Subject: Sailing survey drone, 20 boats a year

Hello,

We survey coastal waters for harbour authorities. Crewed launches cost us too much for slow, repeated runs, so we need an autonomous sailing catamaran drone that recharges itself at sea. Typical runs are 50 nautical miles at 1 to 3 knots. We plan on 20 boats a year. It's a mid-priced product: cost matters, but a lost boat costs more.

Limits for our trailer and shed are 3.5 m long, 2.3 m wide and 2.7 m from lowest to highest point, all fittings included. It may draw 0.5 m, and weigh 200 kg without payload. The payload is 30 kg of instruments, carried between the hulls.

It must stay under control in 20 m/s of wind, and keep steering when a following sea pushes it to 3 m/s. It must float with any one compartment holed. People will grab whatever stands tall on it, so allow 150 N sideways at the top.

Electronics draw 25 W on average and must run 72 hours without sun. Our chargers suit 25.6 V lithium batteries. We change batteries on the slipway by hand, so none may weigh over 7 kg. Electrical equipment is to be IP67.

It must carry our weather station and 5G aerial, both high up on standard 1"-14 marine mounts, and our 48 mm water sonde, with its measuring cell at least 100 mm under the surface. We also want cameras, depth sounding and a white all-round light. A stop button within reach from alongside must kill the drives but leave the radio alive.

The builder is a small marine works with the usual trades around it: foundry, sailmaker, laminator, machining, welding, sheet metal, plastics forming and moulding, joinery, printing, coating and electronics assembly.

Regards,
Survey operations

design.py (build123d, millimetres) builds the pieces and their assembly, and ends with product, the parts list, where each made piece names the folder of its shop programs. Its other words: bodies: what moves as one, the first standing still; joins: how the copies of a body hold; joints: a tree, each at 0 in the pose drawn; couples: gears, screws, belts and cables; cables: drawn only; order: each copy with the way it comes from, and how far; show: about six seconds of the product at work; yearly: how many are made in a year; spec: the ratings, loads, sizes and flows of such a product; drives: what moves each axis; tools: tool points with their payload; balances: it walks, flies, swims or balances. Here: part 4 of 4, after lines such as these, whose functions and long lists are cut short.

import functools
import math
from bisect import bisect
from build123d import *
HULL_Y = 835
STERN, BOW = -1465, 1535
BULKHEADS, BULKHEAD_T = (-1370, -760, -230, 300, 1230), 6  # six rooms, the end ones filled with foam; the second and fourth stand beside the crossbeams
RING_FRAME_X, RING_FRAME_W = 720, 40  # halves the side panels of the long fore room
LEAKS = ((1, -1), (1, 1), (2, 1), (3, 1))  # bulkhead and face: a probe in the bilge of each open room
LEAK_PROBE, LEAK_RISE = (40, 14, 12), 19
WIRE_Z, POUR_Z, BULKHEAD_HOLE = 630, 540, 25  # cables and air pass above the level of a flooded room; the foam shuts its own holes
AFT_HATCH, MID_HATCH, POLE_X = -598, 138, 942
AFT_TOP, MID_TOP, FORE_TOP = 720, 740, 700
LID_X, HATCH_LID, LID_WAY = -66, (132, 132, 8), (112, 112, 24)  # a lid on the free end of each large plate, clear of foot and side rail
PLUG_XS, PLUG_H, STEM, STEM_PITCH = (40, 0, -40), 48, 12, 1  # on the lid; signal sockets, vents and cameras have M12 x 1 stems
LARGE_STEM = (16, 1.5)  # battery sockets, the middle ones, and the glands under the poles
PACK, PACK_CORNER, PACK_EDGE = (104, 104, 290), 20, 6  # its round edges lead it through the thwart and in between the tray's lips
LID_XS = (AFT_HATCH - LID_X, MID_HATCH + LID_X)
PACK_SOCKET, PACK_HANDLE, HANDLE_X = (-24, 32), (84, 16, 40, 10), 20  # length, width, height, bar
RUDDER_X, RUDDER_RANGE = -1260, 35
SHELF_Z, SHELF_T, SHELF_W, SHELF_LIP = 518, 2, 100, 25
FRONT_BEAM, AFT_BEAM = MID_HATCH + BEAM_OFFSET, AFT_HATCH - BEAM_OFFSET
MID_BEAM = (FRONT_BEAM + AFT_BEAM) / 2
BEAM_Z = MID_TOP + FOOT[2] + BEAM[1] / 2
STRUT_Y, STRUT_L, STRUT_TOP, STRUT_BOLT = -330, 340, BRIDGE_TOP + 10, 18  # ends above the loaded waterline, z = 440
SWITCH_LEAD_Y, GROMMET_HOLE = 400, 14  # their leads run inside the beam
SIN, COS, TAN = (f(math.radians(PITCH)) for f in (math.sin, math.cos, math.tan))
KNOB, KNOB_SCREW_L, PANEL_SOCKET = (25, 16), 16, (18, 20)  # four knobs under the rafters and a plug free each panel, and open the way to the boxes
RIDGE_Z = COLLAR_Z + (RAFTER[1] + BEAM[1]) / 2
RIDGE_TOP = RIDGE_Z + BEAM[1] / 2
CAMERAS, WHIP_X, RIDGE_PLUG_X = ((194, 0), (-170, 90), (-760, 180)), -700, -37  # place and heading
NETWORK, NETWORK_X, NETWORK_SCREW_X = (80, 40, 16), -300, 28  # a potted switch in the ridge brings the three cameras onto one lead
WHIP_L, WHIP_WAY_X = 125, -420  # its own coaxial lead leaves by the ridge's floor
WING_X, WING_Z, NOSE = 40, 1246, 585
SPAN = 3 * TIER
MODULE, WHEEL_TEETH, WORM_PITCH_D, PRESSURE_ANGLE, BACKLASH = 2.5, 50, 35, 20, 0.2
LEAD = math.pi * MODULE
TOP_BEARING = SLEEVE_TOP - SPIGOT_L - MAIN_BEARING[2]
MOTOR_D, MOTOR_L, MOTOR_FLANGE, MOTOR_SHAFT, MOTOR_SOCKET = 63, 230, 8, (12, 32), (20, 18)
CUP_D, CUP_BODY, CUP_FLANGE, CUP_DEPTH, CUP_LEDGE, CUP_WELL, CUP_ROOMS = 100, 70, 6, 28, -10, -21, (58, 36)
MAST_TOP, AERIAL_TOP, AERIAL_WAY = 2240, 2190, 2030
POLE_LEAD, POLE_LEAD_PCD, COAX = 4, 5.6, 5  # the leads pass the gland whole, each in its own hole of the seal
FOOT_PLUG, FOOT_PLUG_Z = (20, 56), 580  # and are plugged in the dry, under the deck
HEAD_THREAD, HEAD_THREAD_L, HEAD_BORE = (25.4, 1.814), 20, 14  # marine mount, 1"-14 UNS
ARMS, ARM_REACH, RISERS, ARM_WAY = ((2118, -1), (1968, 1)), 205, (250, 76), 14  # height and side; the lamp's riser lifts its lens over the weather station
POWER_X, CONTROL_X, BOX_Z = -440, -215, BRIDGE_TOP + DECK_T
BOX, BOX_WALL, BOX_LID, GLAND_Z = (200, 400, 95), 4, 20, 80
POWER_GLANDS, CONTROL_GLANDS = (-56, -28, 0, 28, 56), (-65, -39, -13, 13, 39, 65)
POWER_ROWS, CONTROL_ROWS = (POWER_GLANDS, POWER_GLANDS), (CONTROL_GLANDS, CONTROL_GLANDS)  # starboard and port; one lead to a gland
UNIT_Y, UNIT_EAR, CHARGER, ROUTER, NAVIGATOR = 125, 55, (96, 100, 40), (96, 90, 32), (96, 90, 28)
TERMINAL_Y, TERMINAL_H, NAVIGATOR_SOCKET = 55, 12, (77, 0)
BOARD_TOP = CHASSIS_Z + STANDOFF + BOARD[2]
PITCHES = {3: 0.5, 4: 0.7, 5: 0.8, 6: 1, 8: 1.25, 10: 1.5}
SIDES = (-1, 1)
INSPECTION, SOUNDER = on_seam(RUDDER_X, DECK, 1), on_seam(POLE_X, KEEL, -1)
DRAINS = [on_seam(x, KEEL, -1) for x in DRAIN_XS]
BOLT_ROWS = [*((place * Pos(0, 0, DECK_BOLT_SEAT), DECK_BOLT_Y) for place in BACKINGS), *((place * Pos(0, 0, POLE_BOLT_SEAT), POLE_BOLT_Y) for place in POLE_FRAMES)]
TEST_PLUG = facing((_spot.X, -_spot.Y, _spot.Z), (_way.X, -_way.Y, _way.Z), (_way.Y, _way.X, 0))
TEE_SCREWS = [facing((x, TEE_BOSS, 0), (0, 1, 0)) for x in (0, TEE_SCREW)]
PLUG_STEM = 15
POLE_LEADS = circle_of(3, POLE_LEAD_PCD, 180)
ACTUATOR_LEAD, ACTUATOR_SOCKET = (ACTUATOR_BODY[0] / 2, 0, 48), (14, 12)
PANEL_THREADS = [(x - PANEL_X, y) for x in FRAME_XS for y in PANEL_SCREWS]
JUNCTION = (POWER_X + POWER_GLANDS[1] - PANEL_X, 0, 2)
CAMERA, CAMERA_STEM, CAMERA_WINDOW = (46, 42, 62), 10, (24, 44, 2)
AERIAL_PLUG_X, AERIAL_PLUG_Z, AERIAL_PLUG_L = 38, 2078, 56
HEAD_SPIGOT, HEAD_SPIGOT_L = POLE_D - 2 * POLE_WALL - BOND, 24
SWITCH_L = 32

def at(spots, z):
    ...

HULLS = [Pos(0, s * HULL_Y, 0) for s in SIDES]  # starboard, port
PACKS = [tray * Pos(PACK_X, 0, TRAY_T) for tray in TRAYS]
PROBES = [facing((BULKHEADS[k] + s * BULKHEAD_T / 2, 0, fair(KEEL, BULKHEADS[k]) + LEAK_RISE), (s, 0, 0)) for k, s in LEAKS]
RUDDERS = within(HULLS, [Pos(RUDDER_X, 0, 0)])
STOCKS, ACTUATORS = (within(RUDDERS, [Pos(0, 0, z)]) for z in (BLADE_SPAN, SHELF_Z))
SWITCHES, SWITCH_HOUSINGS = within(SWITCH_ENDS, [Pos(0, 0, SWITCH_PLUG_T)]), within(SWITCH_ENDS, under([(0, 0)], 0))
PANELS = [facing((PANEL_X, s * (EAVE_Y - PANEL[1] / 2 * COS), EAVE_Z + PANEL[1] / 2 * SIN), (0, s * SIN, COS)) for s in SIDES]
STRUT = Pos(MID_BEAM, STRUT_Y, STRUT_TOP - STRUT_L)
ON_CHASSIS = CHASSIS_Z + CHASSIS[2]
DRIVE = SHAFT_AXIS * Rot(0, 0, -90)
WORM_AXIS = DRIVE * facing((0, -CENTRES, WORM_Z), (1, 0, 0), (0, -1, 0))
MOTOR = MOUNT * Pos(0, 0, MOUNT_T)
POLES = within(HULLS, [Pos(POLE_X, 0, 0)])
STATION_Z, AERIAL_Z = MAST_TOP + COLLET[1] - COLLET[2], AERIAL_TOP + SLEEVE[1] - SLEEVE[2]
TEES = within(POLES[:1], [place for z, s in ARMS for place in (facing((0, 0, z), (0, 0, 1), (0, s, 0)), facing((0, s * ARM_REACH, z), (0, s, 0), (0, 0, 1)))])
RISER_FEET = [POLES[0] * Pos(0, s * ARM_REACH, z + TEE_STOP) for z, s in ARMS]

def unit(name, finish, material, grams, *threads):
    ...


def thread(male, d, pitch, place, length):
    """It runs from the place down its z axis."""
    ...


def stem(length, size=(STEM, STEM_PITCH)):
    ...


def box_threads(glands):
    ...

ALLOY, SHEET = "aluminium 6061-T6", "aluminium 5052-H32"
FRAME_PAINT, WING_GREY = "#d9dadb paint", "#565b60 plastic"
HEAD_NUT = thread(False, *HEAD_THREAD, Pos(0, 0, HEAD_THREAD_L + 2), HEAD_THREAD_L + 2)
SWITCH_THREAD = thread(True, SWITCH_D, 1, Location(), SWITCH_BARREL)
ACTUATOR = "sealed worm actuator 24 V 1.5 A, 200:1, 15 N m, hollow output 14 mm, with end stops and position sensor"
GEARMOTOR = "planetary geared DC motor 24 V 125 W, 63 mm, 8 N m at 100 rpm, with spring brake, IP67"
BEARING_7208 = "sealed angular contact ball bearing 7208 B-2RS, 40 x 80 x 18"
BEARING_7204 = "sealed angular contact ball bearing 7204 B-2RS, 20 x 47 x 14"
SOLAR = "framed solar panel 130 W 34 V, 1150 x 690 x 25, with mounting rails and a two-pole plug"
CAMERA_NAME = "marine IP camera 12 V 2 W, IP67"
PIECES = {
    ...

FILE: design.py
    "Panel screw": unit("star knob screw M6 x 16, on a stainless shank 10 x 40", "black plastic", "stainless steel 316", 35, thread(True, 6, PITCHES[6], Location(), KNOB_SCREW_L)),
    "Worm": unit("hardened and ground worm shaft, module 2.5, one start, for 80 centres, hollow end 12 mm", "steel", "case-hardening steel 16MnCr5", 740),
    "Worm wheel": unit("throated bronze worm wheel, module 2.5, 50 teeth, for 80 centres, bored 44 with keyway", "bronze", "phosphor bronze", 2330),
    "Worm bearing outer": unit(BEARING_7204, "steel", "bearing steel 100Cr6", 75),
    "Worm bearing inner": unit(BEARING_7204, "steel", "bearing steel 100Cr6", 35),
    "Main bearing outer": unit(BEARING_7208, "steel", "bearing steel 100Cr6", 260),
    "Main bearing inner": unit(BEARING_7208, "steel", "bearing steel 100Cr6", 110),
    "Shaft seal": unit("lip seal DIN 3760 40 x 55 x 7", "black rubber", "rubber NBR", 12),
    "Stock seal": unit("lip seal DIN 3760 20 x 30 x 7", "black rubber", "rubber NBR", 5),
    "Shaft boot": unit("rubber shaft boot 40 x 74", "black rubber", "rubber EPDM", 22),
    "Hatch seal": unit("EPDM O-ring cord 3 mm, spliced", "black rubber", "rubber EPDM", 7),
    "Fore seal": unit("EPDM O-ring cord 3 mm, spliced short", "black rubber", "rubber EPDM", 3),
    "Lid seal": unit("EPDM O-ring cord 3 mm, spliced to 440", "black rubber", "rubber EPDM", 4),
    **dict.fromkeys(("Aft bedding", "Mid bedding"), unit("marine polyurethane bedding sealant, 70 ml", "white rubber", "rubber PU", 85)),
    "Fore bedding": unit("marine polyurethane bedding sealant, 35 ml", "white rubber", "rubber PU", 42),
    "Shaft plug": unit("expanding pipe plug for a 32 mm bore, with stainless washers and nut", "black rubber", "rubber EPDM", 45),
    "Bulkhead grommet": unit("open grommet for a 25 mm hole", "black rubber", "rubber EPDM", 3),
    "Strut grommet": unit("cable grommet for a 24 mm hole", "black rubber", "rubber EPDM", 5),
    "Aerial grommet": unit("cable grommet for a 14 mm hole", "black rubber", "rubber EPDM", 1),
    "Gable grommet": unit("blind grommet for a 20 mm hole in a 2 mm wall", "black rubber", "rubber EPDM", 3),
    "Beam grommet": unit("cable grommet for a 14 mm hole in a 3 mm wall", "black rubber", "rubber EPDM", 1),
    "Battery strap": unit("polyester lashing strap 25 mm with cam buckle, 250 daN", "black fabric", "fabric", 55),
    "Shaft shim": unit("shim ring DIN 988 40 x 50 x 0.5", "steel", "spring steel", 3),
    "Worm shim": unit("shim ring DIN 988 37 x 47 x 0.5", "steel", "spring steel", 3),
    "Wheel key": unit("parallel key DIN 6885-3 A 12 x 6 x 45", "steel", "steel C45", 24),
    "Stock key": unit("parallel key DIN 6885 A 5 x 5 x 32", "stainless steel", "stainless steel 316", 6),
    "Tube plug": unit("ribbed tube plug 60 x 40", "#3c3e42 plastic", "LDPE", 12),
    "Spar plug": unit("tube cap 48 x 4", WING_GREY, "PVC", 8),
    "Arm plug": unit("tube cap 30 x 3", "black plastic", "PVC", 4),
    "Rail tee": unit("rail tee 90 degrees for 30 mm tube", "stainless steel", "stainless steel 316", 170, *(thread(False, 6, 1, p, 6) for p in TEE_SCREWS)),
    "Stern foam": unit("two-part polyurethane foaming resin, 35 g/l, 2.3 l", "#e6d8a0 plastic", "foam", 80),
    "Bow foam": unit("two-part polyurethane foaming resin, 35 g/l, 4 l", "#e6d8a0 plastic", "foam", 140),
    "Inspection port": unit("screw-in inspection port 125 mm with O-ring", "white plastic", "ASA", 180),
    **dict.fromkeys(("Drain plug", "Bilge plug"), unit("drain and test plug with its socket, 12 mm", "#b4b4b0 plastic", "ASA", 3)),
    "Echo sounder": unit("through-hull echo sounder 12 V 1 W on CAN", "#4a4a46 plastic", "ABS", 180),
    "Leak probe": unit("leak probe, two contacts", "black plastic", "ABS", 15),
    "Battery": unit("LiFePO4 battery pack 25.6 V 25 Ah, IP67, with carrying handle, protection board, thermistor and 15 A terminal fuse", "#2b4d8c plastic", "ABS", 5600),
    "Red plug": unit("keyed bulkhead socket with plug, IP68, 6 poles 4 A, M12 x 1 stem", "red plastic", "PA6", 35, stem(12)),
    "Deck plug": unit("keyed bulkhead power socket with plug, IP68, 2 poles 25 A, M16 x 1.5 stem", "#30343c plastic", "PA6", 50, stem(PLUG_STEM, LARGE_STEM)),
    "Sensor plug": unit("keyed bulkhead socket with plug, IP68, 8 poles 2 A, M12 x 1 stem", "#30343c plastic", "PA6", 35, stem(12)),
    "Ridge plug": unit("keyed bulkhead socket with plug and moulded-on lead, IP68, 8 poles 2 A, screened for Ethernet, M12 x 1 stem", "red plastic", "PA6", 35, stem(12)),
    "Pole gland": unit("cable gland M16 x 1.5, IP68, long thread, with a seal for three 4 mm leads", "black plastic", "PA6", 14, stem(PLUG_STEM, LARGE_STEM)),
    "Aerial gland": unit("cable gland M16 x 1.5, IP68, long thread, with a seal for one 5 mm lead", "black plastic", "PA6", 14, stem(PLUG_STEM, LARGE_STEM)),
    "Pole foot plug": unit("keyed in-line plug and socket, IP68, 5 poles 4 A, screw terminals for three leads", "#30343c plastic", "PA6", 35),
    "Aerial foot plug": unit("in-line coaxial plug and socket, IP68, 50 ohms", "#30343c plastic", "PA6", 35),
    "Pole plug": unit("keyed bulkhead socket with plug, IP68, 5 poles 4 A, M12 x 1 stem", "#30343c plastic", "PA6", 35, stem(12)),
    "Coaxial plug": unit("coaxial bulkhead socket with plug, IP68, M12 x 1 stem", "#30343c plastic", "PA6", 35, stem(12)),
    "Vent": unit("membrane vent M12 x 1, IP68", "white plastic", "PA6", 8, stem(10)),
    "Rudder actuator": unit(ACTUATOR, "black paint", "aluminium A380", 1150),
    "Actuator shaft": unit(ACTUATOR, "steel", "stainless steel 316", 50),
    "Wing motor": unit(GEARMOTOR, "black paint", "steel C45", 3300),
    "Motor shaft": unit(GEARMOTOR, "steel", "steel C45", 60),
    "Solar panel": unit(SOLAR, "#dcdde0 paint", "aluminium 6063-T6", 7800, *(thread(False, 6, 1, p, 18) for p in at(PANEL_THREADS, 18))),
    "Solar cells": unit(SOLAR, "#23284a plastic", "glass", 500),
    "Camera": unit(CAMERA_NAME, "white plastic", "ASA", 110, stem(CAMERA_STEM)),
    "Camera window": unit(CAMERA_NAME, "black plastic", "PC", 3),
    "Network switch": unit("potted four-port Ethernet switch 12 V 1 W, IP68, with moulded-on leads that pass the 12 V on", "black plastic", "PA6", 90,
                           *(thread(False, 4, PITCHES[4], Pos(s * NETWORK_SCREW_X, 0, 8), 8) for s in SIDES)),
    "Whip aerial": unit("Wi-Fi whip aerial 2.4 GHz with moulded-on 50 ohm lead", "black plastic", "TPU", 15, stem(CAMERA_STEM)),
    "Weather station": unit("ultrasonic weather station 12 V 1 W on CAN", "white plastic", "ASA", 300, HEAD_NUT),
    "Cone aerial": unit("marine 5G aerial", "#f1ece0 plastic", "ASA", 250, HEAD_NUT),
    "Aerial plug": unit("N-type coaxial plug and socket with boot", "#14182c plastic", "TPU", 45),
    "GNSS aerial": unit("GNSS receiver and aerial with three-axis compass, 12 V 0.5 W on CAN", "white plastic", "ASA", 110),
    "Lamp": unit("all-round LED navigation lamp 12 V 1 W", "white plastic", "PC", 90),
    "Water probe": unit("multiparameter water quality sonde 12 V 1 W on CAN", "#2a2e36 plastic", "PVC", 900),
    "Main switch": unit("sealed main switch 32 V 20 A, 22 mm, with panel gasket", "#55585c plastic", "PA6", 45, SWITCH_THREAD),
    "Stop button": unit("emergency stop button 22 mm, 1 NC, 24 V 3 A, IP67, with panel gasket", "red plastic", "PA6", 50, SWITCH_THREAD),
    "Power box": unit("IP67 enclosure 400 x 200 x 115, base with 10 gland holes", "light grey plastic", "PC", 950, *box_threads(POWER_ROWS)),
    "Control box": unit("IP67 enclosure 400 x 200 x 115, base with 12 gland holes", "light grey plastic", "PC", 950, *box_threads(CONTROL_ROWS)),
    "Box lid": unit("IP67 enclosure lid 400 x 200, opaque, with gasket", "light grey plastic", "PC", 460),  # keeps out the sun that falls between the panels
    "Solar charger": unit("MPPT solar charger 75 V 10 A", "#2a7fd0 plastic", "ABS", 500),
    "Navigator": unit("inertial unit and data logger 12 V 2 W", "#c8641e paint", ALLOY, 220),
    "Router": unit("5G and Wi-Fi router with four network ports, 12 V 6 W", "black paint", ALLOY, 380),
    "Tracker": unit("satellite tracker with its own cell", "#e0701c plastic", "ABS", 90),
}


def named(name, *numbers):
    return [f"{name}-{k}" for k in numbers or (1,)]


def every(name, count):
    return named(name, *range(1, count + 1))


def share(name, k, count=1):
    """The copies of that name which belong to hull, box or end k."""
    return named(name, *range(k * count + 1, (k + 1) * count + 1))


def joined(how, these, those):
    return [[a, b, how] for a in these for b in those]


def paired(how, these, those):
    return [[a, b, how] for a, b in zip(these, those)]


BULKHEAD_NAMES = ("Stern bulkhead", "Aft bulkhead", "Mid bulkhead", "Fore bulkhead", "Bow bulkhead", "Ring frame")
STRAP_NAMES = ("Keel strap", "Stern deck strap", "Mid deck strap", "Fore deck strap", "Bow deck strap")
RIB_COPIES = [f"{name} rib-1" for name in ("Foot", "Lower", "Upper", "Head")]
SKINS, CORES = ({side: [f"{tier} {side} {kind}-1" for tier in ("Lower", "Middle", "Upper")] for side in ("left", "right")} for kind in ("skin", "core"))
COAMING_NAMES, BEDDING_NAMES = ([f"{place} {kind}" for place in ("Aft", "Mid", "Fore")] for kind in ("coaming", "bedding"))
BRACE_NAMES = ("Aft thwart", "Mid thwart", "Aft pole frame", "Fore pole frame")


def hull_joins(h):
    """Methacrylate adhesive, but for the bedding, which bonds by itself. Port and plugs are bonded by their frames only."""
    own = lambda *names: [f"{name}-{h + 1}" for name in names]
    shells, walls, trays = own("Left shell", "Right shell"), own(*BULKHEAD_NAMES), share("Battery tray", h, 2)
    fittings = own("Bow eye", "Port saddle", "Echo sounder", "Rudder tube", *BEDDING_NAMES, *BRACE_NAMES) + share("Backing bar", h, 4)
    return [
        [*shells, "glue"],
        *joined("glue", walls + own(*STRAP_NAMES) + fittings, shells), *joined("glue", own("Rudder tube", "Echo sounder") + share("Bilge plug", h, 4), own("Keel strap")),
        *paired("glue", own("Drain plug", "Inspection port", "Rudder tube"), own("Right shell", "Port saddle", "Steering shelf")),
        *paired("glue", share("Leak probe", h, 4), [walls[k] for k, _ in LEAKS]),
        *joined("glue", own("Steering shelf"), walls[:2]), *joined("glue", trays[:1], walls[1:3]), *joined("glue", trays[1:], walls[2:4]),
        *paired("glue", own(*COAMING_NAMES), own(*BEDDING_NAMES)), *joined("press", share("Shelf nut", h, 4), own("Steering shelf")),
        *joined("press", share("Rudder bush", h, 2) + own("Stock seal"), own("Rudder tube")), *joined("press", share("Blade pin", h, 2), own("Rudder stock")), [*own("Rudder blade", "Rudder stock"), "glue"],
        *paired("press", share("Bulkhead grommet", h, 2), walls[1:4:2]), *paired("tie", share("Battery strap", h, 2) * 2, share("Battery", h, 2) + trays),
        *paired("glue", share("Bolt cap", h, 8), sorted(share("Hatch plate", h, 2) * 4)), [*own("Pole socket", "Fore plate"), "glue"],
    ]


BEAMS = ["Crossbeam-1", "Aft crossbeam-1"]

# Screws that go into tapped metal are set with medium threadlocker, which also keeps the sea from between steel and aluminium.
JOINS = [
    *hull_joins(0), *hull_joins(1),
    *joined("glue", ["Case lid-1", "Worm cover-1", "Motor mount-1"], named("Gear case")), ["Wing motor-1", "Motor mount-1", "glue"],
    *paired("press", every("Spigot ring", 2) + ["Cup ring-1", "Strut grommet-1"], ["Bearing sleeve-1", "Seal gland-1", "Encoder cup-1", "Probe strut-1"]), *paired("press", every("Beam grommet", 4), BEAMS[1:] * 2 + named("Ridge") + BEAMS[:1]),
    *paired("press", every("Gable grommet", 2), ["Front gable-1", "Aft gable-1"]),
    # TIG fillets
    *joined("weld", every("Side rail", 2), BEAMS + named("Mid beam")), *joined("weld", every("Drive rail", 2), ["Crossbeam-1", "Mid beam-1"]),
    *paired("weld", every("Beam foot", 4), [beam for beam in BEAMS for _ in SIDES]), ["Probe strut-1", "Mid beam-1", "weld"],
    *paired("weld", every("Rafter", 4), named("Collar", 1, 2, 1, 2)), *paired("weld", every("Rafter", 4), every("Rafter foot", 4)), *paired("weld", every("Rafter foot", 4), named("Side rail", 1, 1, 2, 2)),
    # Ribbed plugs, clinch nuts and standoffs; the tracker sits on its adhesive pad, and the cells come bonded in their panels
    *paired("press", every("Tube plug", 3), BEAMS[:1] + named("Ridge", 1, 1)),
    *joined("press", every("Deck nut", 8), named("Equipment deck")), *(j for k in (0, 1) for j in joined("press", share("Standoff", k, 6) + share("Unit nut", k, 4), share("Chassis plate", k))),
    ["Tracker-1", "Box lid-2", "glue"], *paired("glue", every("Solar cells", 2), every("Solar panel", 2)),
    # Shaft seats are ground to k5, and stand at their nominal size
    *paired("press", every("Main bearing outer", 2), ["Gear case-1", "Bearing sleeve-1"]), *joined("press", every("Main bearing inner", 2) + ["Shaft boot-1", "Shaft plug-1"], named("Wing shaft")),
    *joined("press", every("Worm bearing outer", 2), named("Gear case")), *joined("press", every("Worm bearing inner", 2), named("Worm")),
    *joined("press", every("Shaft seal", 2), named("Seal gland")), ["Magnet plug-1", "Wing shaft-1", "glue"], ["Encoder magnet-1", "Magnet plug-1", "glue"],
    # Wing and poles: methacrylate adhesive; epoxy on the cores
    ["Spar pin-1", "Spar-1", "press"], *joined("glue", ["Spar hub-1", "Spar plug-1"], named("Spar")), ["Foot rib-1", "Spar hub-1", "glue"], *paired("glue", *SKINS.values()),
    *(j for skins in SKINS.values() for ribs in (RIB_COPIES, RIB_COPIES[1:]) for j in paired("glue", skins, ribs)),
    *(j for side, cores in CORES.items() for others in (SKINS[side], RIB_COPIES, RIB_COPIES[1:]) for j in paired("glue", cores, others)), *paired("glue", *CORES.values()),
    *paired("glue", ["Instrument pole-1", "Aerial pole-1"] * 2, every("Pole socket", 2) + ["Station adapter-1", "Aerial adapter-1"]),
    ["Lamp-1", "Lamp riser-1", "glue"], ["GNSS aerial-1", "GNSS riser-1", "glue"], *paired("glue", every("Arm plug", 2), every("Side arm", 2)),
    ["Aerial grommet-1", "Aerial pole-1", "glue"],
    *paired("press", every("Tee pin", 8), sorted(every("Rail tee", 4) * 2)),
]

ABOVE, BELOW, AHEAD, ASTERN, PORT, STARBOARD = (0, 0, 1), (0, 0, -1), (1, 0, 0), (-1, 0, 0), (0, 1, 0), (0, -1, 0)


def put(these, way=None, travel=0, **more):
    return {"put": these, **({"from": list(way), "travel": travel} if way else {}), **more}


def axis_of(place):
    return place.z_axis.direction


def hull_steps(h):
    own = lambda *names: [f"{name}-{h + 1}" for name in names]
    hatch = lambda k: [put(share("Hatch plate", 2 * h + k)), put(share("Bolt cap", 2 * h + k, 4), BELOW, 20)]
    lid = lambda k, plugs: [
        put(share("Hatch lid", 2 * h + k)),
        put(named("Stem ring", 5 * h + 2 * k + 1, 5 * h + 2 * k + 2) + share("Large stem ring", 3 * h + k), ABOVE, 20), put(plugs + share("Deck plug", 2 * h + k), ABOVE, 30),
    ]
    in_rows = lambda name: (put(share(name, len(BOLT_ROWS) * h + k, 2), axis_of(row), 100) for k, (row, _) in enumerate(BOLT_ROWS))
    return [
        {"group": f"shelf {h}", "steps": [put(own("Steering shelf")), put(share("Shelf nut", h, 4), BELOW, 50)]},
        {"group": f"tube {h}", "steps": [put(own("Rudder tube")), put(own("Stock seal"), ABOVE, 50), put(named("Rudder bush", 2 * h + 2), ABOVE, 40), put(named("Rudder bush", 2 * h + 1), BELOW, 40)]},
        {"group": f"rudder {h}", "steps": [put(own("Rudder stock")), put(own("Rudder blade"), BELOW, 130), put(share("Blade pin", h, 2), STARBOARD, 40), put(own("Stock key"), AHEAD, 20)]},
        {"group": f"aft hatch {h}", "steps": hatch(0)},
        {"group": f"mid hatch {h}", "steps": hatch(1)},
        {"group": f"aft lid {h}", "steps": lid(0, own("Red plug") + named("Vent", 2 * h + 1))},
        {"group": f"mid lid {h}", "steps": lid(1, own("Sensor plug") + named(("Pole plug", "Coaxial plug")[h]))},
        {"group": f"fore hatch {h}", "steps": [
            put(own("Fore plate")), put(own("Pole socket"), ABOVE, 30), put(share("Large stem ring", 3 * h + 2), BELOW, 20), put(named(("Pole gland", "Aerial gland")[h]), BELOW, 30),
            put(share("Stem ring", 5 * h + 4), ABOVE, 70), put(share("Vent", 2 * h + 1), ABOVE, 70),
        ]},
        {"group": f"frame {h}", "steps": [
            put(own("Keel strap")), put(own(*BULKHEAD_NAMES), ABOVE, 200), put(share("Bulkhead grommet", h, 2), AHEAD, 20), put(share("Leak probe", h, 4), STARBOARD, 250),
            put(share("Battery tray", h, 2), STARBOARD, 250), put([f"@shelf {h}"], STARBOARD, 250), put(own(*STRAP_NAMES[2:]), ABOVE, 100),
        ]},
        {"group": f"hull {h}", "steps": [
            put(own("Left shell")), put([f"@frame {h}"], STARBOARD, 300), put(own("Stern deck strap", *BRACE_NAMES[:2]) + share("Backing bar", h, 4), STARBOARD, 300),
            put(own(*BRACE_NAMES[2:]), path=[[0, -5, -30], [0, -300, 0]]),
            put(own("Right shell"), STARBOARD, 300), put([f"@tube {h}"], BELOW, 320), put(own("Bow eye"), STARBOARD, 100), put(own("Echo sounder"), axis_of(SOUNDER), 100),
            put(own("Stern foam", "Bow foam"), in_place="poured"),
            put(own("Drain plug"), axis_of(TEST_PLUG), 100), *(put(share("Bilge plug", 4 * h + k), axis_of(place), 100) for k, place in enumerate(DRAINS)),
            put([f"@rudder {h}"], BELOW, 360), put(own("Rudder actuator", "Actuator shaft"), ABOVE, 280), put(share("Actuator screw", h, 4), ABOVE, 280),
            put(own("Stock washer"), ABOVE, 200), put(own("Stock screw"), ABOVE, 200),
            put(own("Port saddle"), axis_of(INSPECTION), 200), put(own("Inspection port"), axis_of(INSPECTION), 200),
            *in_rows("Deck sleeve"), put(own(*BEDDING_NAMES), in_place="poured"), put(own(*COAMING_NAMES), ABOVE, 120), *in_rows("Deck bolt"),
            put(share("Hatch seal", h, 2), ABOVE, 80), *(put([f"@{group} hatch {h}"], ABOVE, 90) for group in ("aft", "mid")), put(share("Hatch screw", h, 16), ABOVE, 90),
        ]},
    ]


def box_steps(k, box, board, units, glands, rows):
    return [
        {"group": f"chassis {k}", "steps": [put(share("Chassis plate", k)), put(share("Standoff", k, 6) + share("Unit nut", k, 4), BELOW, 20)]},
        {"group": f"box {k}", "steps": [
            put(named(box)), put([f"@chassis {k}"], ABOVE, 110), put(share("Chassis screw", k, 4), ABOVE, 110),
            put(named(board) + units, ABOVE, 110), put(share("Board screw", k, 6) + share("Unit screw", k, 4), ABOVE, 110),
            put(glands[:len(rows[0])], STARBOARD, 60), put(glands[len(rows[0]):], PORT, 60),
            put(share("Box lid", k), ABOVE, 40), put(share("Box lid screw", k, 4), ABOVE, 50),
        ]},
    ]


def arm_steps(k, riser, head):
    side = axis_of(TEES[2 * k + 1])
    across = lambda tee: (TEES[tee] * TEE_SCREWS[0]).z_axis.direction
    return [
        put(named("Rail tee", 2 * k + 1), ABOVE, 420), put(named("Side arm", k + 1), side, 60), put(share("Tee screw", 2 * k, 2), across(2 * k), 40), put(share("Tee pin", 2 * k, 2), -across(2 * k), 40),
        put(named("Rail tee", 2 * k + 2), side, 70), put(named(riser), ABOVE, 400), put(share("Tee screw", 2 * k + 1, 2), across(2 * k + 1), 40), put(share("Tee pin", 2 * k + 1, 2), -across(2 * k + 1), 40),
        put(named(head), ABOVE, 300), put(named("Arm plug", k + 1), side, 30),
    ]


ORDER = [
    *hull_steps(0), *hull_steps(1),
    {"group": "roof frame 0", "steps": [put(named("Collar", 1)), put(named("Rafter", 1), STARBOARD, 60), put(named("Rafter", 3), PORT, 60), put(named("Rafter foot", 1), STARBOARD, 20), put(named("Rafter foot", 3), PORT, 20)]},
    {"group": "roof frame 1", "steps": [put(named("Collar", 2)), put(named("Rafter", 2), STARBOARD, 60), put(named("Rafter", 4), PORT, 60), put(named("Rafter foot", 2), STARBOARD, 20), put(named("Rafter foot", 4), PORT, 20)]},
    *({"group": f"switch {k}", "steps": [
        put(share("Switch plug", k)), put([switch], way, 50), *(put(share(piece, k), -Vector(way), 50) for piece in ("Switch ring", "Switch housing", "Switch gland")),
    ]} for k, (switch, way) in enumerate((("Main switch-1", STARBOARD), ("Stop button-1", PORT), ("Stop button-2", STARBOARD)))),
    {"group": "ridge", "steps": [put(named("Ridge")), put(named("Network switch"), ASTERN, 560), put(every("Network screw", 2) + named("Beam grommet", 3), BELOW, 20)]},
    {"group": "bridge", "steps": [
        put(named("Mid beam")), put(named("Probe strut"), BELOW, 80), put(every("Side rail", 2) + every("Drive rail", 2), ABOVE, 120),
        put(BEAMS[:1], AHEAD, 60), put(BEAMS[1:], ASTERN, 60), put(every("Beam foot", 4), BELOW, 400),
        put(["@roof frame 0"], ABOVE, 80), put(["@roof frame 1"], ABOVE, 350),
        put(named("Tube plug", 1), PORT, 40), put(every("Beam grommet", 2), AHEAD, 20), put(named("Beam grommet", 4), ASTERN, 20),
        put(["@switch 0"], STARBOARD, 90), put(["@switch 1"], PORT, 90), put(["@switch 2"], STARBOARD, 90),
        put(named("Switch plug screw", 1, 3, 5), ASTERN, 30), put(named("Switch plug screw", 2, 4, 6), AHEAD, 30),
    ]},
    {"group": "wing shaft", "steps": [
        put(named("Wing shaft")), put(named("Shaft plug"), ABOVE, 340), put(named("Wheel key"), AHEAD, 30), put(named("Worm wheel"), BELOW, 80),
        put(["Main bearing outer-1", "Main bearing inner-1"], BELOW, 40), put(named("Magnet plug"), BELOW, 40), put(named("Encoder magnet"), BELOW, 20),
    ]},
    {"group": "sleeve", "steps": [put(named("Bearing sleeve")), put(named("Spigot ring", 1), BELOW, 20)]},
    {"group": "gland", "steps": [put(named("Seal gland")), put(named("Spigot ring", 2), BELOW, 20), put(named("Shaft seal", 1), ABOVE, 30), put(named("Shaft seal", 2), ABOVE, 30)]},
    {"group": "encoder", "steps": [put(named("Encoder cup")), put(named("Cup ring"), ABOVE, 20), put(named("Encoder board"), ABOVE, 30), put(every("Encoder screw", 3), ABOVE, 30), put(named("Encoder gland"), BELOW, 20)]},
    {"group": "wing drive", "steps": [
        put(named("Gear case")), put(["@wing shaft"], ABOVE, 100),
        put(named("Worm"), STARBOARD, 25 * LEAD, lead=LEAD, at=list(WORM_AXIS.position)),
        put(["Worm bearing outer-1", "Worm bearing inner-1"], STARBOARD, 60), put(["Worm bearing outer-2", "Worm bearing inner-2"], PORT, 40),
        put(named("Case lid"), ABOVE, 560), put(every("Lid screw", 6), ABOVE, 560),
        put(named("Motor mount"), STARBOARD, 40), put(every("Mount screw", 4), STARBOARD, 40),
        put(named("Worm shim"), PORT, 20), put(named("Worm cover"), PORT, 20), put(every("Cover screw", 4), PORT, 30),
        put(["Wing motor-1", "Motor shaft-1"], STARBOARD, 50), put(every("Motor screw", 4), STARBOARD, 270),
        put(["@sleeve"], ABOVE, 560), put(every("Sleeve screw", 6), ABOVE, 560), put(named("Shaft shim"), ABOVE, 420), put(["Main bearing outer-2", "Main bearing inner-2"], ABOVE, 420),
        put(["@gland"], ABOVE, 400), put(every("Gland screw", 4), ABOVE, 400), put(named("Shaft boot"), ABOVE, 380),
        put(["@encoder"], BELOW, 40), put(every("Cup screw", 4), BELOW, 70),
    ]},
    {"group": "equipment deck", "steps": [put(named("Equipment deck")), put(every("Deck nut", 8), BELOW, 20)]},
    *box_steps(0, "Power box", "Power board", every("Solar charger", 2), every("Box gland", 10), POWER_ROWS),
    *box_steps(1, "Control box", "Autopilot board", ["Navigator-1", "Router-1"], named("Box gland", *range(11, 23)), CONTROL_ROWS),
    {"group": "wing", "steps": [
        put(named("Spar")), put(named("Spar pin"), AHEAD, 30), put(named("Spar hub"), BELOW, 200), put(RIB_COPIES[:1], BELOW, 160), *(put([rib], ABOVE, SPAN) for rib in RIB_COPIES[1:3]), put(named("Spar plug"), ABOVE, 30),
        put(CORES["left"], PORT, 80), put(CORES["right"], STARBOARD, 80), put(RIB_COPIES[3:], ABOVE, 30), put(SKINS["left"], PORT, 130), put(SKINS["right"], STARBOARD, 130),
    ]},
    {"group": "instrument pole", "steps": [
        put(named("Instrument pole")), *arm_steps(1, "GNSS riser", "GNSS aerial"), *arm_steps(0, "Lamp riser", "Lamp"),
        put(named("Station adapter"), ABOVE, 160), put(named("Weather station"), ABOVE, 120), put(["@fore hatch 0"], BELOW, 80),
    ]},
    {"group": "aerial pole", "steps": [put(named("Aerial pole")), put(named("Aerial grommet"), AHEAD, 30), put(named("Aerial adapter"), ABOVE, 100), put(named("Cone aerial"), ABOVE, 40), put(["@fore hatch 1"], BELOW, 80)]},

    put(["@bridge"]), put(every("Foot block", 2), BELOW, 340), put(["@hull 0"], BELOW, 500), put(["@hull 1"], BELOW, 900),

    put(every("Foot washer", 16), ABOVE, 400), put(every("Front foot bolt", 8) + every("Aft foot bolt", 8), ABOVE, 400),
    put(["@equipment deck"], path=[[0, 0, 10], [-700, 0, 0]]), put(named("Sheet screw", 13, 14, 15, 16), ABOVE, 320),
    put(every("Gable pad", 4) + named("Strut grommet"), ABOVE, 320),
    put(named("Front gable"), path=[[-140, 0, 0], [0, 0, 320]]), put(named("Aft gable"), path=[[140, 0, 0], [0, 0, 320]]),
    put(named("Gable grommet", 1), AHEAD, 20), put(named("Gable grommet", 2), ASTERN, 20),
    put(share("Sheet screw", 0, 6), ASTERN, 60), put(share("Sheet screw", 1, 6), AHEAD, 60), put(every("Pad screw", 4), ABOVE, 320),
    put(["@wing drive"], ABOVE, 400), put(every("Case washer", 4), BELOW, 80), put(every("Case bolt", 4), BELOW, 90),
    put(named("Sleeve steady"), ABOVE, 420), put(every("Steady packer", 2), ABOVE, 60), put(every("Steady bolt", 2), AHEAD, 80), put(every("Steady washer", 2), ASTERN, 30), put(every("Steady nut", 2), ASTERN, 30),
    put(["@box 0"], ABOVE, 320), put(["@box 1"], ABOVE, 320), put(every("Box screw", 8), ABOVE, 320), put(named("Tracker"), ABOVE, 200),
    put(["@ridge"], ABOVE, 380), put(every("Ridge screw", 4), ABOVE, 70),
    put(named("Tube plug", 2), ASTERN, 40), put(named("Tube plug", 3), AHEAD, 40),
    *(put(share("Camera", k) + share("Camera window", k), ABOVE, 40) for k in range(len(CAMERAS))), put(every("Camera nut", 3), BELOW, 50), put(["Whip aerial-1", "Ridge plug-1"], ABOVE, 40),
    put(every("Battery", 4), ABOVE, 520), put(every("Battery strap", 4), in_place="tied"), put(every("Lid seal", 4), ABOVE, 80),
    *(put([f"@{group} lid {h}"], ABOVE, 90) for h in (0, 1) for group in ("aft", "mid")), put(every("Hatch lid screw", 16), ABOVE, 90),
    *(step for k, panel in enumerate(PANELS) for step in (put(share("Solar panel", k) + share("Solar cells", k), axis_of(panel), 300), put(share("Panel screw", k, 4), -axis_of(panel), 62))),
    put(named("Water probe"), BELOW, 60), put(named("Probe bolt"), STARBOARD, 60), put(named("Probe nut"), PORT, 30),
    put(["Pole foot plug-1", "Aerial foot plug-1"], ABOVE, 140), put(every("Fore seal", 2), ABOVE, 80), put(["@instrument pole"], ABOVE, 120), put(["@aerial pole"], ABOVE, 120), put(every("Fore screw", 12), ABOVE, 90), put(named("Aerial plug"), AHEAD, 60),
    put(["@wing"], ABOVE, 340), put(every("Spar bolt", 2), AHEAD, 70), put(every("Spar nut", 2), ASTERN, 20),
]


def cable(d, *corners, finish="black rubber"):
    """A run from corner to corner, each rounded to five diameters where there is room."""
    points, through = [Vector(c) for c in corners], []
    ways = [(b - a).normalized() for a, b in zip(points, points[1:])]
    rooms = [(b - a).length * (0.95 if k in (0, len(ways) - 1) else 0.48) for k, (a, b) in enumerate(zip(points, points[1:]))]
    for k, corner in enumerate(points[1:-1]):
        back = min(5 * d * math.tan(math.radians(ways[k].get_angle(ways[k + 1])) / 2) + d, rooms[k], rooms[k + 1])
        through += [(corner - ways[k] * back, ways[k]), (corner + ways[k + 1] * back, ways[k + 1])]
    through = [(points[0], ways[0]), *through, (points[-1], ways[-1])]
    return {"d": d, "finish": finish, "through": [["boat", list(p), list(way)] for p, way in through]}


def spot(place, *point):
    return (place * Pos(*point)).position if point else place.position


ENTRY_Z, TERMINAL_Z, DUCT_Z, RIDGE_DUCT = BOX_Z + GLAND_Z, BOX_Z + BOARD_TOP + TERMINAL_H, 728, RIDGE_Z - 9
POWER, CONTROL = [POWER_X + x for x in POWER_GLANDS], [CONTROL_X + x for x in CONTROL_GLANDS]
AFT_PLUGS, MID_PLUGS = [LID_XS[0] - x for x in PLUG_XS], [LID_XS[1] + x for x in PLUG_XS]
AFT_LID, MID_LID, OVER_PACK = AFT_TOP + HATCH_LID[2], MID_TOP + HATCH_LID[2], 648


def entry(x, s, onto=None, reach=290):
    """Through a gland and down to a terminal of the board, or onto a unit."""
    y, z = (s * (UNIT_Y + 25), BOX_Z + ON_CHASSIS + onto[2]) if onto else (s * TERMINAL_Y, TERMINAL_Z)
    return (x, s * reach, ENTRY_Z), (x, y, ENTRY_Z), (x, y, z)


def jumper(x, s, size, to):
    """From a unit to a terminal of the board."""
    return cable(4, (x, s * (UNIT_Y - 30), BOX_Z + ON_CHASSIS + size[2]), (x, s * (UNIT_Y - 30), ENTRY_Z - 10), (*to, ENTRY_Z - 10), (*to, TERMINAL_Z), finish="red rubber")


def off_deck(x, s, top, rise, drop):
    """From a deck plug in a loop, then inboard under the side rail."""
    y = s * HULL_Y
    return (x, y, top + PLUG_H), (x, y, rise), (drop + math.copysign(45, x - drop), y, rise), (drop, y, DUCT_Z), (drop, s * 640, DUCT_Z)


def to_plug(wall, x, y, top, dy=0):
    """Through a bulkhead's grommet, then in a bight that lets the lid be lifted and unplugged, and over the pack."""
    way, over = math.copysign(1, x - wall), OVER_PACK if dy else OVER_PACK + 16
    return *((wall + way * along, y + dy, z) for along, z in ((-70, WIRE_Z), (45, WIRE_Z), (45, WIRE_Z - 110), (120, WIRE_Z - 110), (120, over))), (x, y + dy, over), (x, y + dy / 2, top - PLUG_STEM)


def down_pole(s, dx, dy):
    """Through the gland, to the plug under the deck."""
    return POLE_X + dx, s * HULL_Y + dy, FOOT_PLUG_Z + FOOT_PLUG[1]


def pack_cable(hull, pack, x, top):
    """Its loop hangs beside the pack, and lets the lid be laid on the deck."""
    loop = [spot(hull * pack, PACK_SOCKET[0] - along, PACK_SOCKET[1], PACK[2] + z) for along, z in ((0, 20), (0, 54), (86, 54), (86, -100), (156, -100), (156, 70), (30, 70))]
    return cable(7, *loop, (x, hull.position.Y, loop[-1].Z), (x, hull.position.Y, top - PLUG_STEM), finish="red rubber")


def leak_cables(hull):
    """Each climbs its bulkhead beside the tray."""
    y, leads = hull.position.Y, []
    for probe, (k, s) in zip(PROBES, LEAKS):
        start = spot(hull * probe, 0, 0, LEAK_PROBE[2] / 2) + (0, 12, LEAK_PROBE[1] / 2)
        x, top = (AFT_PLUGS[0], AFT_LID) if k == 1 else (MID_PLUGS[2], MID_LID)
        climb = (start.X, start.Y + 60, WIRE_Z - 70)
        onward = [(start.X + 90, y + 14, OVER_PACK), (x, y + 14, OVER_PACK), (x, y + 4, top - PLUG_STEM)] if (x - BULKHEADS[k]) * s > 0 else to_plug(BULKHEADS[k], x, y, top, 5.5)
        leads.append(cable(3, start, start + (0, 0, 10), start + (0, 60, 24), climb, *onward))
    return leads


def side_cables(h, s):
    y, lead = s * HULL_Y, spot(ACTUATORS[h], *ACTUATOR_LEAD) + (ACTUATOR_SOCKET[1], 0, 0)
    sounder, foot, junction = spot(HULLS[h] * SOUNDER, 0, 0, -30), spot(POLES[h], 0, 0, FOOT_PLUG_Z), spot(PANELS[h] * Pos(JUNCTION), 0, 0, -PANEL_SOCKET[1])
    return [
        cable(6, lead, lead + (60, 0, 0), *to_plug(BULKHEADS[1], AFT_PLUGS[0], y, AFT_LID)),
        pack_cable(HULLS[h], PACKS[0], AFT_PLUGS[1], AFT_LID), pack_cable(HULLS[h], PACKS[1], MID_PLUGS[1], MID_LID),
        cable(4, sounder, sounder - axis_of(SOUNDER) * 80, *to_plug(BULKHEADS[3], MID_PLUGS[2], y, MID_LID, -5.5)),
        cable(6, foot, foot - (0, 0, 60), foot - (110, 0, 60), (RING_FRAME_X + 60, y, WIRE_Z), *to_plug(BULKHEADS[3], MID_PLUGS[0], y, MID_LID)),
        *leak_cables(HULLS[h]),
        cable(6, *off_deck(AFT_PLUGS[0], s, AFT_LID, 814, -402), (-330, s * 520, ENTRY_Z), *entry(CONTROL[1], s)),
        cable(7, *off_deck(AFT_PLUGS[1], s, AFT_LID, 804, -420), (POWER[0], s * 520, ENTRY_Z), *entry(POWER[0], s)[1:]),
        cable(7, *off_deck(MID_PLUGS[1], s, MID_LID, 830, -54), (-54, s * 585, DUCT_Z), (-110, s * 510, 815), (-300, s * 440, 815), *entry(POWER[2], s, reach=340)),
        cable(5, *off_deck(MID_PLUGS[2], s, MID_LID, 820, -42), (-130, s * 520, ENTRY_Z), *entry(CONTROL[2], s)),
        cable(6, *off_deck(MID_PLUGS[0], s, MID_LID, 838, -66), (-105, s * 500, ENTRY_Z), *entry(CONTROL[3], s, ROUTER if s > 0 else None)),
        cable(6, junction, junction - axis_of(PANELS[h]) * ((junction.Z - ENTRY_Z) / COS), *entry(POWER[1], s, CHARGER)[1:]),
        jumper(POWER[1], s, CHARGER, (POWER[1], s * TERMINAL_Y)),
        cable(5 if s > 0 else 6, spot(SWITCHES[h], 0, 0, -SWITCH_L), (AFT_BEAM, s * 780, BEAM_Z), (AFT_BEAM - 12, s * 700, BEAM_Z), (AFT_BEAM - 12, s * SWITCH_LEAD_Y, BEAM_Z),
              (POWER[3], s * SWITCH_LEAD_Y, BEAM_Z), *entry(POWER[3], s, reach=SWITCH_LEAD_Y)),
    ]


def arm_cable(k):
    (z, s), foot = ARMS[k], RISER_FEET[k].position
    dx, dy = POLE_LEADS[1 + k]
    return cable(POLE_LEAD, foot + (0, 0, RISERS[k] - HEAD_SPIGOT_L), (POLE_X, foot.Y, z), (POLE_X + dx, dy - HULL_Y, z), down_pole(-1, dx, dy))


def ridge_cable(x, end, dy, *way, stem=CAMERA_STEM):
    """From a stem along the ridge to an end of the network switch."""
    face = NETWORK_X + end * NETWORK[0] / 2
    return cable(4, (x, 0, RIDGE_TOP - stem), (x, 0, RIDGE_DUCT), *((a, b, RIDGE_DUCT) for a, b in way), (face + end * 40, dy, RIDGE_DUCT), (face, dy, RIDGE_DUCT))


def drip_loop(x):
    """Down past a port gland of the control box and up to it, so that rain drops off below."""
    return (x, 320, 940), (x, 320, ENTRY_Z - 50), (x, 260, ENTRY_Z - 50), (x, 260, ENTRY_Z)


_motor, _plug, _probe = spot(MOTOR, 0, 0, MOTOR_L + MOTOR_SOCKET[1]), spot(POLES[1], AERIAL_PLUG_X, 0, AERIAL_PLUG_Z), spot(STRUT, 0, 0, 36)
CABLES = [
    *side_cables(0, -1), *side_cables(1, 1),
    # The starboard stop button's lead crosses inside the front beam, passes over the mid beam, and climbs to its gland
    cable(5, spot(SWITCHES[2], 0, 0, -SWITCH_L), (FRONT_BEAM, -780, BEAM_Z), (FRONT_BEAM + 12, -700, BEAM_Z), (FRONT_BEAM + 12, SWITCH_LEAD_Y, BEAM_Z), (60, SWITCH_LEAD_Y, BEAM_Z),
          (-60, SWITCH_LEAD_Y, 806), (POWER[4], SWITCH_LEAD_Y, 806), (POWER[4], 290, 806), *entry(POWER[4], 1)),
    cable(7, _motor, _motor - (0, 50, 0), (CONTROL[5], _motor.Y - 50, _motor.Z), *entry(CONTROL[5], -1, reach=310)),
    cable(5, spot(DRIVE, 0, 0, CUP_LEDGE - 6), (WING_X, 0, 705), (WING_X, 380, 705), (-60, 380, ENTRY_Z), *entry(CONTROL[5], 1, reach=380)),
    cable(5, _probe, (_probe.X, _probe.Y, 825), *entry(CONTROL[4], -1, reach=-STRUT_Y)),
    cable(8, *entry(POWER[4], -1, reach=275)[::-1], *entry(CONTROL[0], -1, reach=275)),
    cable(6, (RIDGE_PLUG_X, 0, RIDGE_TOP + PLUG_H), (RIDGE_PLUG_X, 0, 1182), (5, 48, 1182), (5, 48, 1100), (-70, 100, 1020), *drip_loop(CONTROL[4]), *entry(CONTROL[4], 1)[1:]),
    cable(4, (CONTROL[4] + 5, TERMINAL_Y + 12, ENTRY_Z - 4), (CONTROL[4] + 5, UNIT_Y - 10, ENTRY_Z - 4), (CONTROL[4] + 5, UNIT_Y - 10, BOX_Z + ON_CHASSIS + ROUTER[2]), finish="blue rubber"),
    cable(COAX, (WHIP_X, 0, RIDGE_TOP - CAMERA_STEM), (WHIP_X, 0, RIDGE_DUCT), (-560, 0, RIDGE_DUCT), (-480, 0, RIDGE_Z + 5), (WHIP_WAY_X, 0, RIDGE_Z + 5), (WHIP_WAY_X, 0, 1020), *drip_loop(CONTROL[0]),
          (CONTROL[0], 175, ENTRY_Z), (CONTROL[0], 135, ENTRY_Z - 16), (CONTROL[0] + 40, UNIT_Y - 5, ENTRY_Z - 16), (CONTROL[0] + 40, UNIT_Y - 5, BOX_Z + ON_CHASSIS + ROUTER[2])),
    jumper(CONTROL[3], 1, ROUTER, (CONTROL[3], TERMINAL_Y)), jumper(CONTROL[4] - 13, -1, NAVIGATOR, (CONTROL_X + NAVIGATOR_SOCKET[0], NAVIGATOR_SOCKET[1])),
    ridge_cable(CAMERAS[0][0], 1, 14, (130, 0), (75, 23.5), (5, 23.5), (-60, 14)), ridge_cable(CAMERAS[1][0], 1, 0), ridge_cable(CAMERAS[2][0], -1, -12, (-725, -8), (-560, -8), (-480, -12)),
    ridge_cable(RIDGE_PLUG_X, 1, -14, (-70, 0), (-120, -14), stem=PLUG_STEM),
    cable(POLE_LEAD, spot(POLES[0], *POLE_LEADS[0], STATION_Z + HEAD_THREAD_L + 2), down_pole(-1, *POLE_LEADS[0])), arm_cable(0), arm_cable(1),
    cable(COAX, spot(POLES[1], 27, 0, AERIAL_Z), spot(POLES[1], 27, 0, AERIAL_Z - 50), _plug + (0, 0, AERIAL_PLUG_L + 20), _plug + (0, 0, AERIAL_PLUG_L)),
    cable(COAX, _plug, spot(POLES[1], AERIAL_PLUG_X, 0, AERIAL_WAY), spot(POLES[1], 0, 0, AERIAL_WAY), down_pole(1, 0, 0)),
]

RUDDER_NAMES = ("starboard rudder", "port rudder")

product = {
    "name": "Autonomous sailing catamaran",
    "yearly": 20,
    "pieces": PIECES,
    "bodies": {
        "boat": ["Left shell-1"],
        "wing": ["Wing shaft-1", "Worm wheel-1", "Wheel key-1", "Magnet plug-1", "Shaft plug-1", "Encoder magnet-1", "Shaft boot-1", "Shaft shim-1", "Spar-1", "Spar pin-1", "Spar hub-1", "Spar plug-1", *every("Main bearing inner", 2),
                 *every("Spar bolt", 2), *every("Spar nut", 2), *RIB_COPIES, *SKINS["left"], *SKINS["right"], *CORES["left"], *CORES["right"]],
        "worm": ["Worm-1", "Motor shaft-1", *every("Worm bearing inner", 2)],
        **{name: [*(f"{piece}-{h + 1}" for piece in ("Rudder stock", "Rudder blade", "Stock key", "Stock washer", "Stock screw", "Actuator shaft")), *share("Blade pin", h, 2)] for h, name in enumerate(RUDDER_NAMES)},
    },
    "joins": JOINS,
    "joints": [
        {"name": "wing", "type": "hinge", "on": "boat", "moves": "wing", "at": list(spot(DRIVE, 0, 0, TOP_BEARING)), "axis": [0, 0, 1], "range": [-180, 180]},
        {"name": "worm", "type": "hinge", "on": "boat", "moves": "worm", "at": list(spot(WORM_AXIS)), "axis": list(STARBOARD)},
        *({"name": name, "type": "hinge", "on": "boat", "moves": name, "at": list(spot(place, 0, 0, SHELF_Z)), "axis": [0, 0, 1], "range": [-RUDDER_RANGE, RUDDER_RANGE]} for name, place in zip(RUDDER_NAMES, RUDDERS)),
    ],
    "couples": [
        {"follows": "worm", "drive": "wing", "ratio": -WHEEL_TEETH, "between": ["Worm-1", "Worm wheel-1"]},
    ],
    # Wing: 8 N m (12 at peak) x 50 x 0.4 = 160 N m (240), against 108 N m from 400 N at the quarter chord; 100 rpm / 50 = 12 degrees a second. The motor's spring brake holds it.
    "drives": [
        {"joint": "wing", "by": ["Wing motor-1", "Motor shaft-1"], "rated": 160, "peak": 240, "speed": 12, "brake": True},
        *({"joint": name, "by": [f"Rudder actuator-{h + 1}", f"Actuator shaft-{h + 1}"], "rated": 15, "peak": 25, "speed": 25, "brake": True} for h, name in enumerate(RUDDER_NAMES)),
    ],
    "tools": [{"on": "Mid beam-1", "at": [MID_BEAM, 0, BEAM_Z], "payload_kg": 30}],  # instruments are clamped to the mid beam
    "balances": True,  # it floats, 180 to 200 deep; ashore it lies in a cradle, off its rudders
    # Supply rails
    #   Battery bus, 25.6 V: four packs (10 A fuses) and two solar chargers (5 A each, 7.5 A fuses) on the power board, then the 20 A main fuse and the main switch.
    #   Drive rail, 25.6 V, 15 A fuse: through the inrush relay that the two stop buttons, in series, hold in, to the autopilot's three bridges and the brake.
    #   Both rails go to the autopilot in one three-core link, whose ground core is the only one between the boxes: no current runs round a loop.
    #   Logic rail, 25.6 V, 3 A fuse. Three converters stand on it side by side, so that none pulls another down:
    #     3.3 V 0.5 A for the controller; 12 V 1 A for router and navigator; 12 V 2 A for all that lies outside, with a resettable fuse for each lead.
    # Loads
    #   Wing motor, 5.2 A, 7.8 A peak: a bridge of 40 milliohms and 32 A, limited to 7.9 A. Its brake, 0.4 A: a low-side switch, by the same lead. Wing encoder, 3.3 V behind a resettable fuse: SSI input, by the lead from the encoder cup.
    #   Rudder actuators, 1.5 A, 2.5 A peak: a bridge each; their position sensors on analogue inputs, off the CAN bus; with the two after leak probes, by the red deck plugs.
    #   Echo sounders (12 V, CAN) and the two forward leak probes: by the after plugs of the mid hatches. The packs: by the larger, middle plugs of all four hatches.
    #   Weather station, lamp, and GNSS with the compass, 1.3 m from any motor current (12 V, CAN): down the starboard pole, through its gland, and by the front plug of that mid hatch.
    #   Water probe (12 V, CAN): up its strut.
    #   Router and navigator (12 V, serial): by jumpers in the control box. The 5G aerial and the Wi-Fi whip each come to the router by a coaxial lead and a gland of their own.
    #   Cameras and their network switch, 12 V 0.6 A together: by the ridge plug, four poles for one Ethernet link and two pairs for power. Its one lead parts inside the box, to autopilot and router.
    #   The tracker runs on its own cell, and has no lead.
    "cables": CABLES,
    "order": ORDER,
    "show": [
        {"move": {"wing": 55, "starboard rudder": 12, "port rudder": 12}, "seconds": 1.2},
        {"move": {"wing": 0, "starboard rudder": -RUDDER_RANGE, "port rudder": -RUDDER_RANGE}, "seconds": 1.2},
        {"move": {"wing": -130, "starboard rudder": RUDDER_RANGE, "port rudder": RUDDER_RANGE}, "seconds": 2.2},
        {"move": {"wing": 0, "starboard rudder": 0, "port rudder": 0}, "seconds": 1.6},
    ],
    "spec": {
        "size": [BOW - STERN, None, None],
        "grams": 144000,
        "volts": 25.6, "watts": 25, "ip": 67, "run_hours": 72,
        "loads": [{"on": "Spar-1", "newtons": 400, "way": [0, 1, 0], "at": [WING_X, 0, WING_Z + SPAN / 2]}, {"joint": "wing", "newton_metres": 150},
                  *({"joint": name, "newton_metres": 15} for name in RUDDER_NAMES)],
    },
}
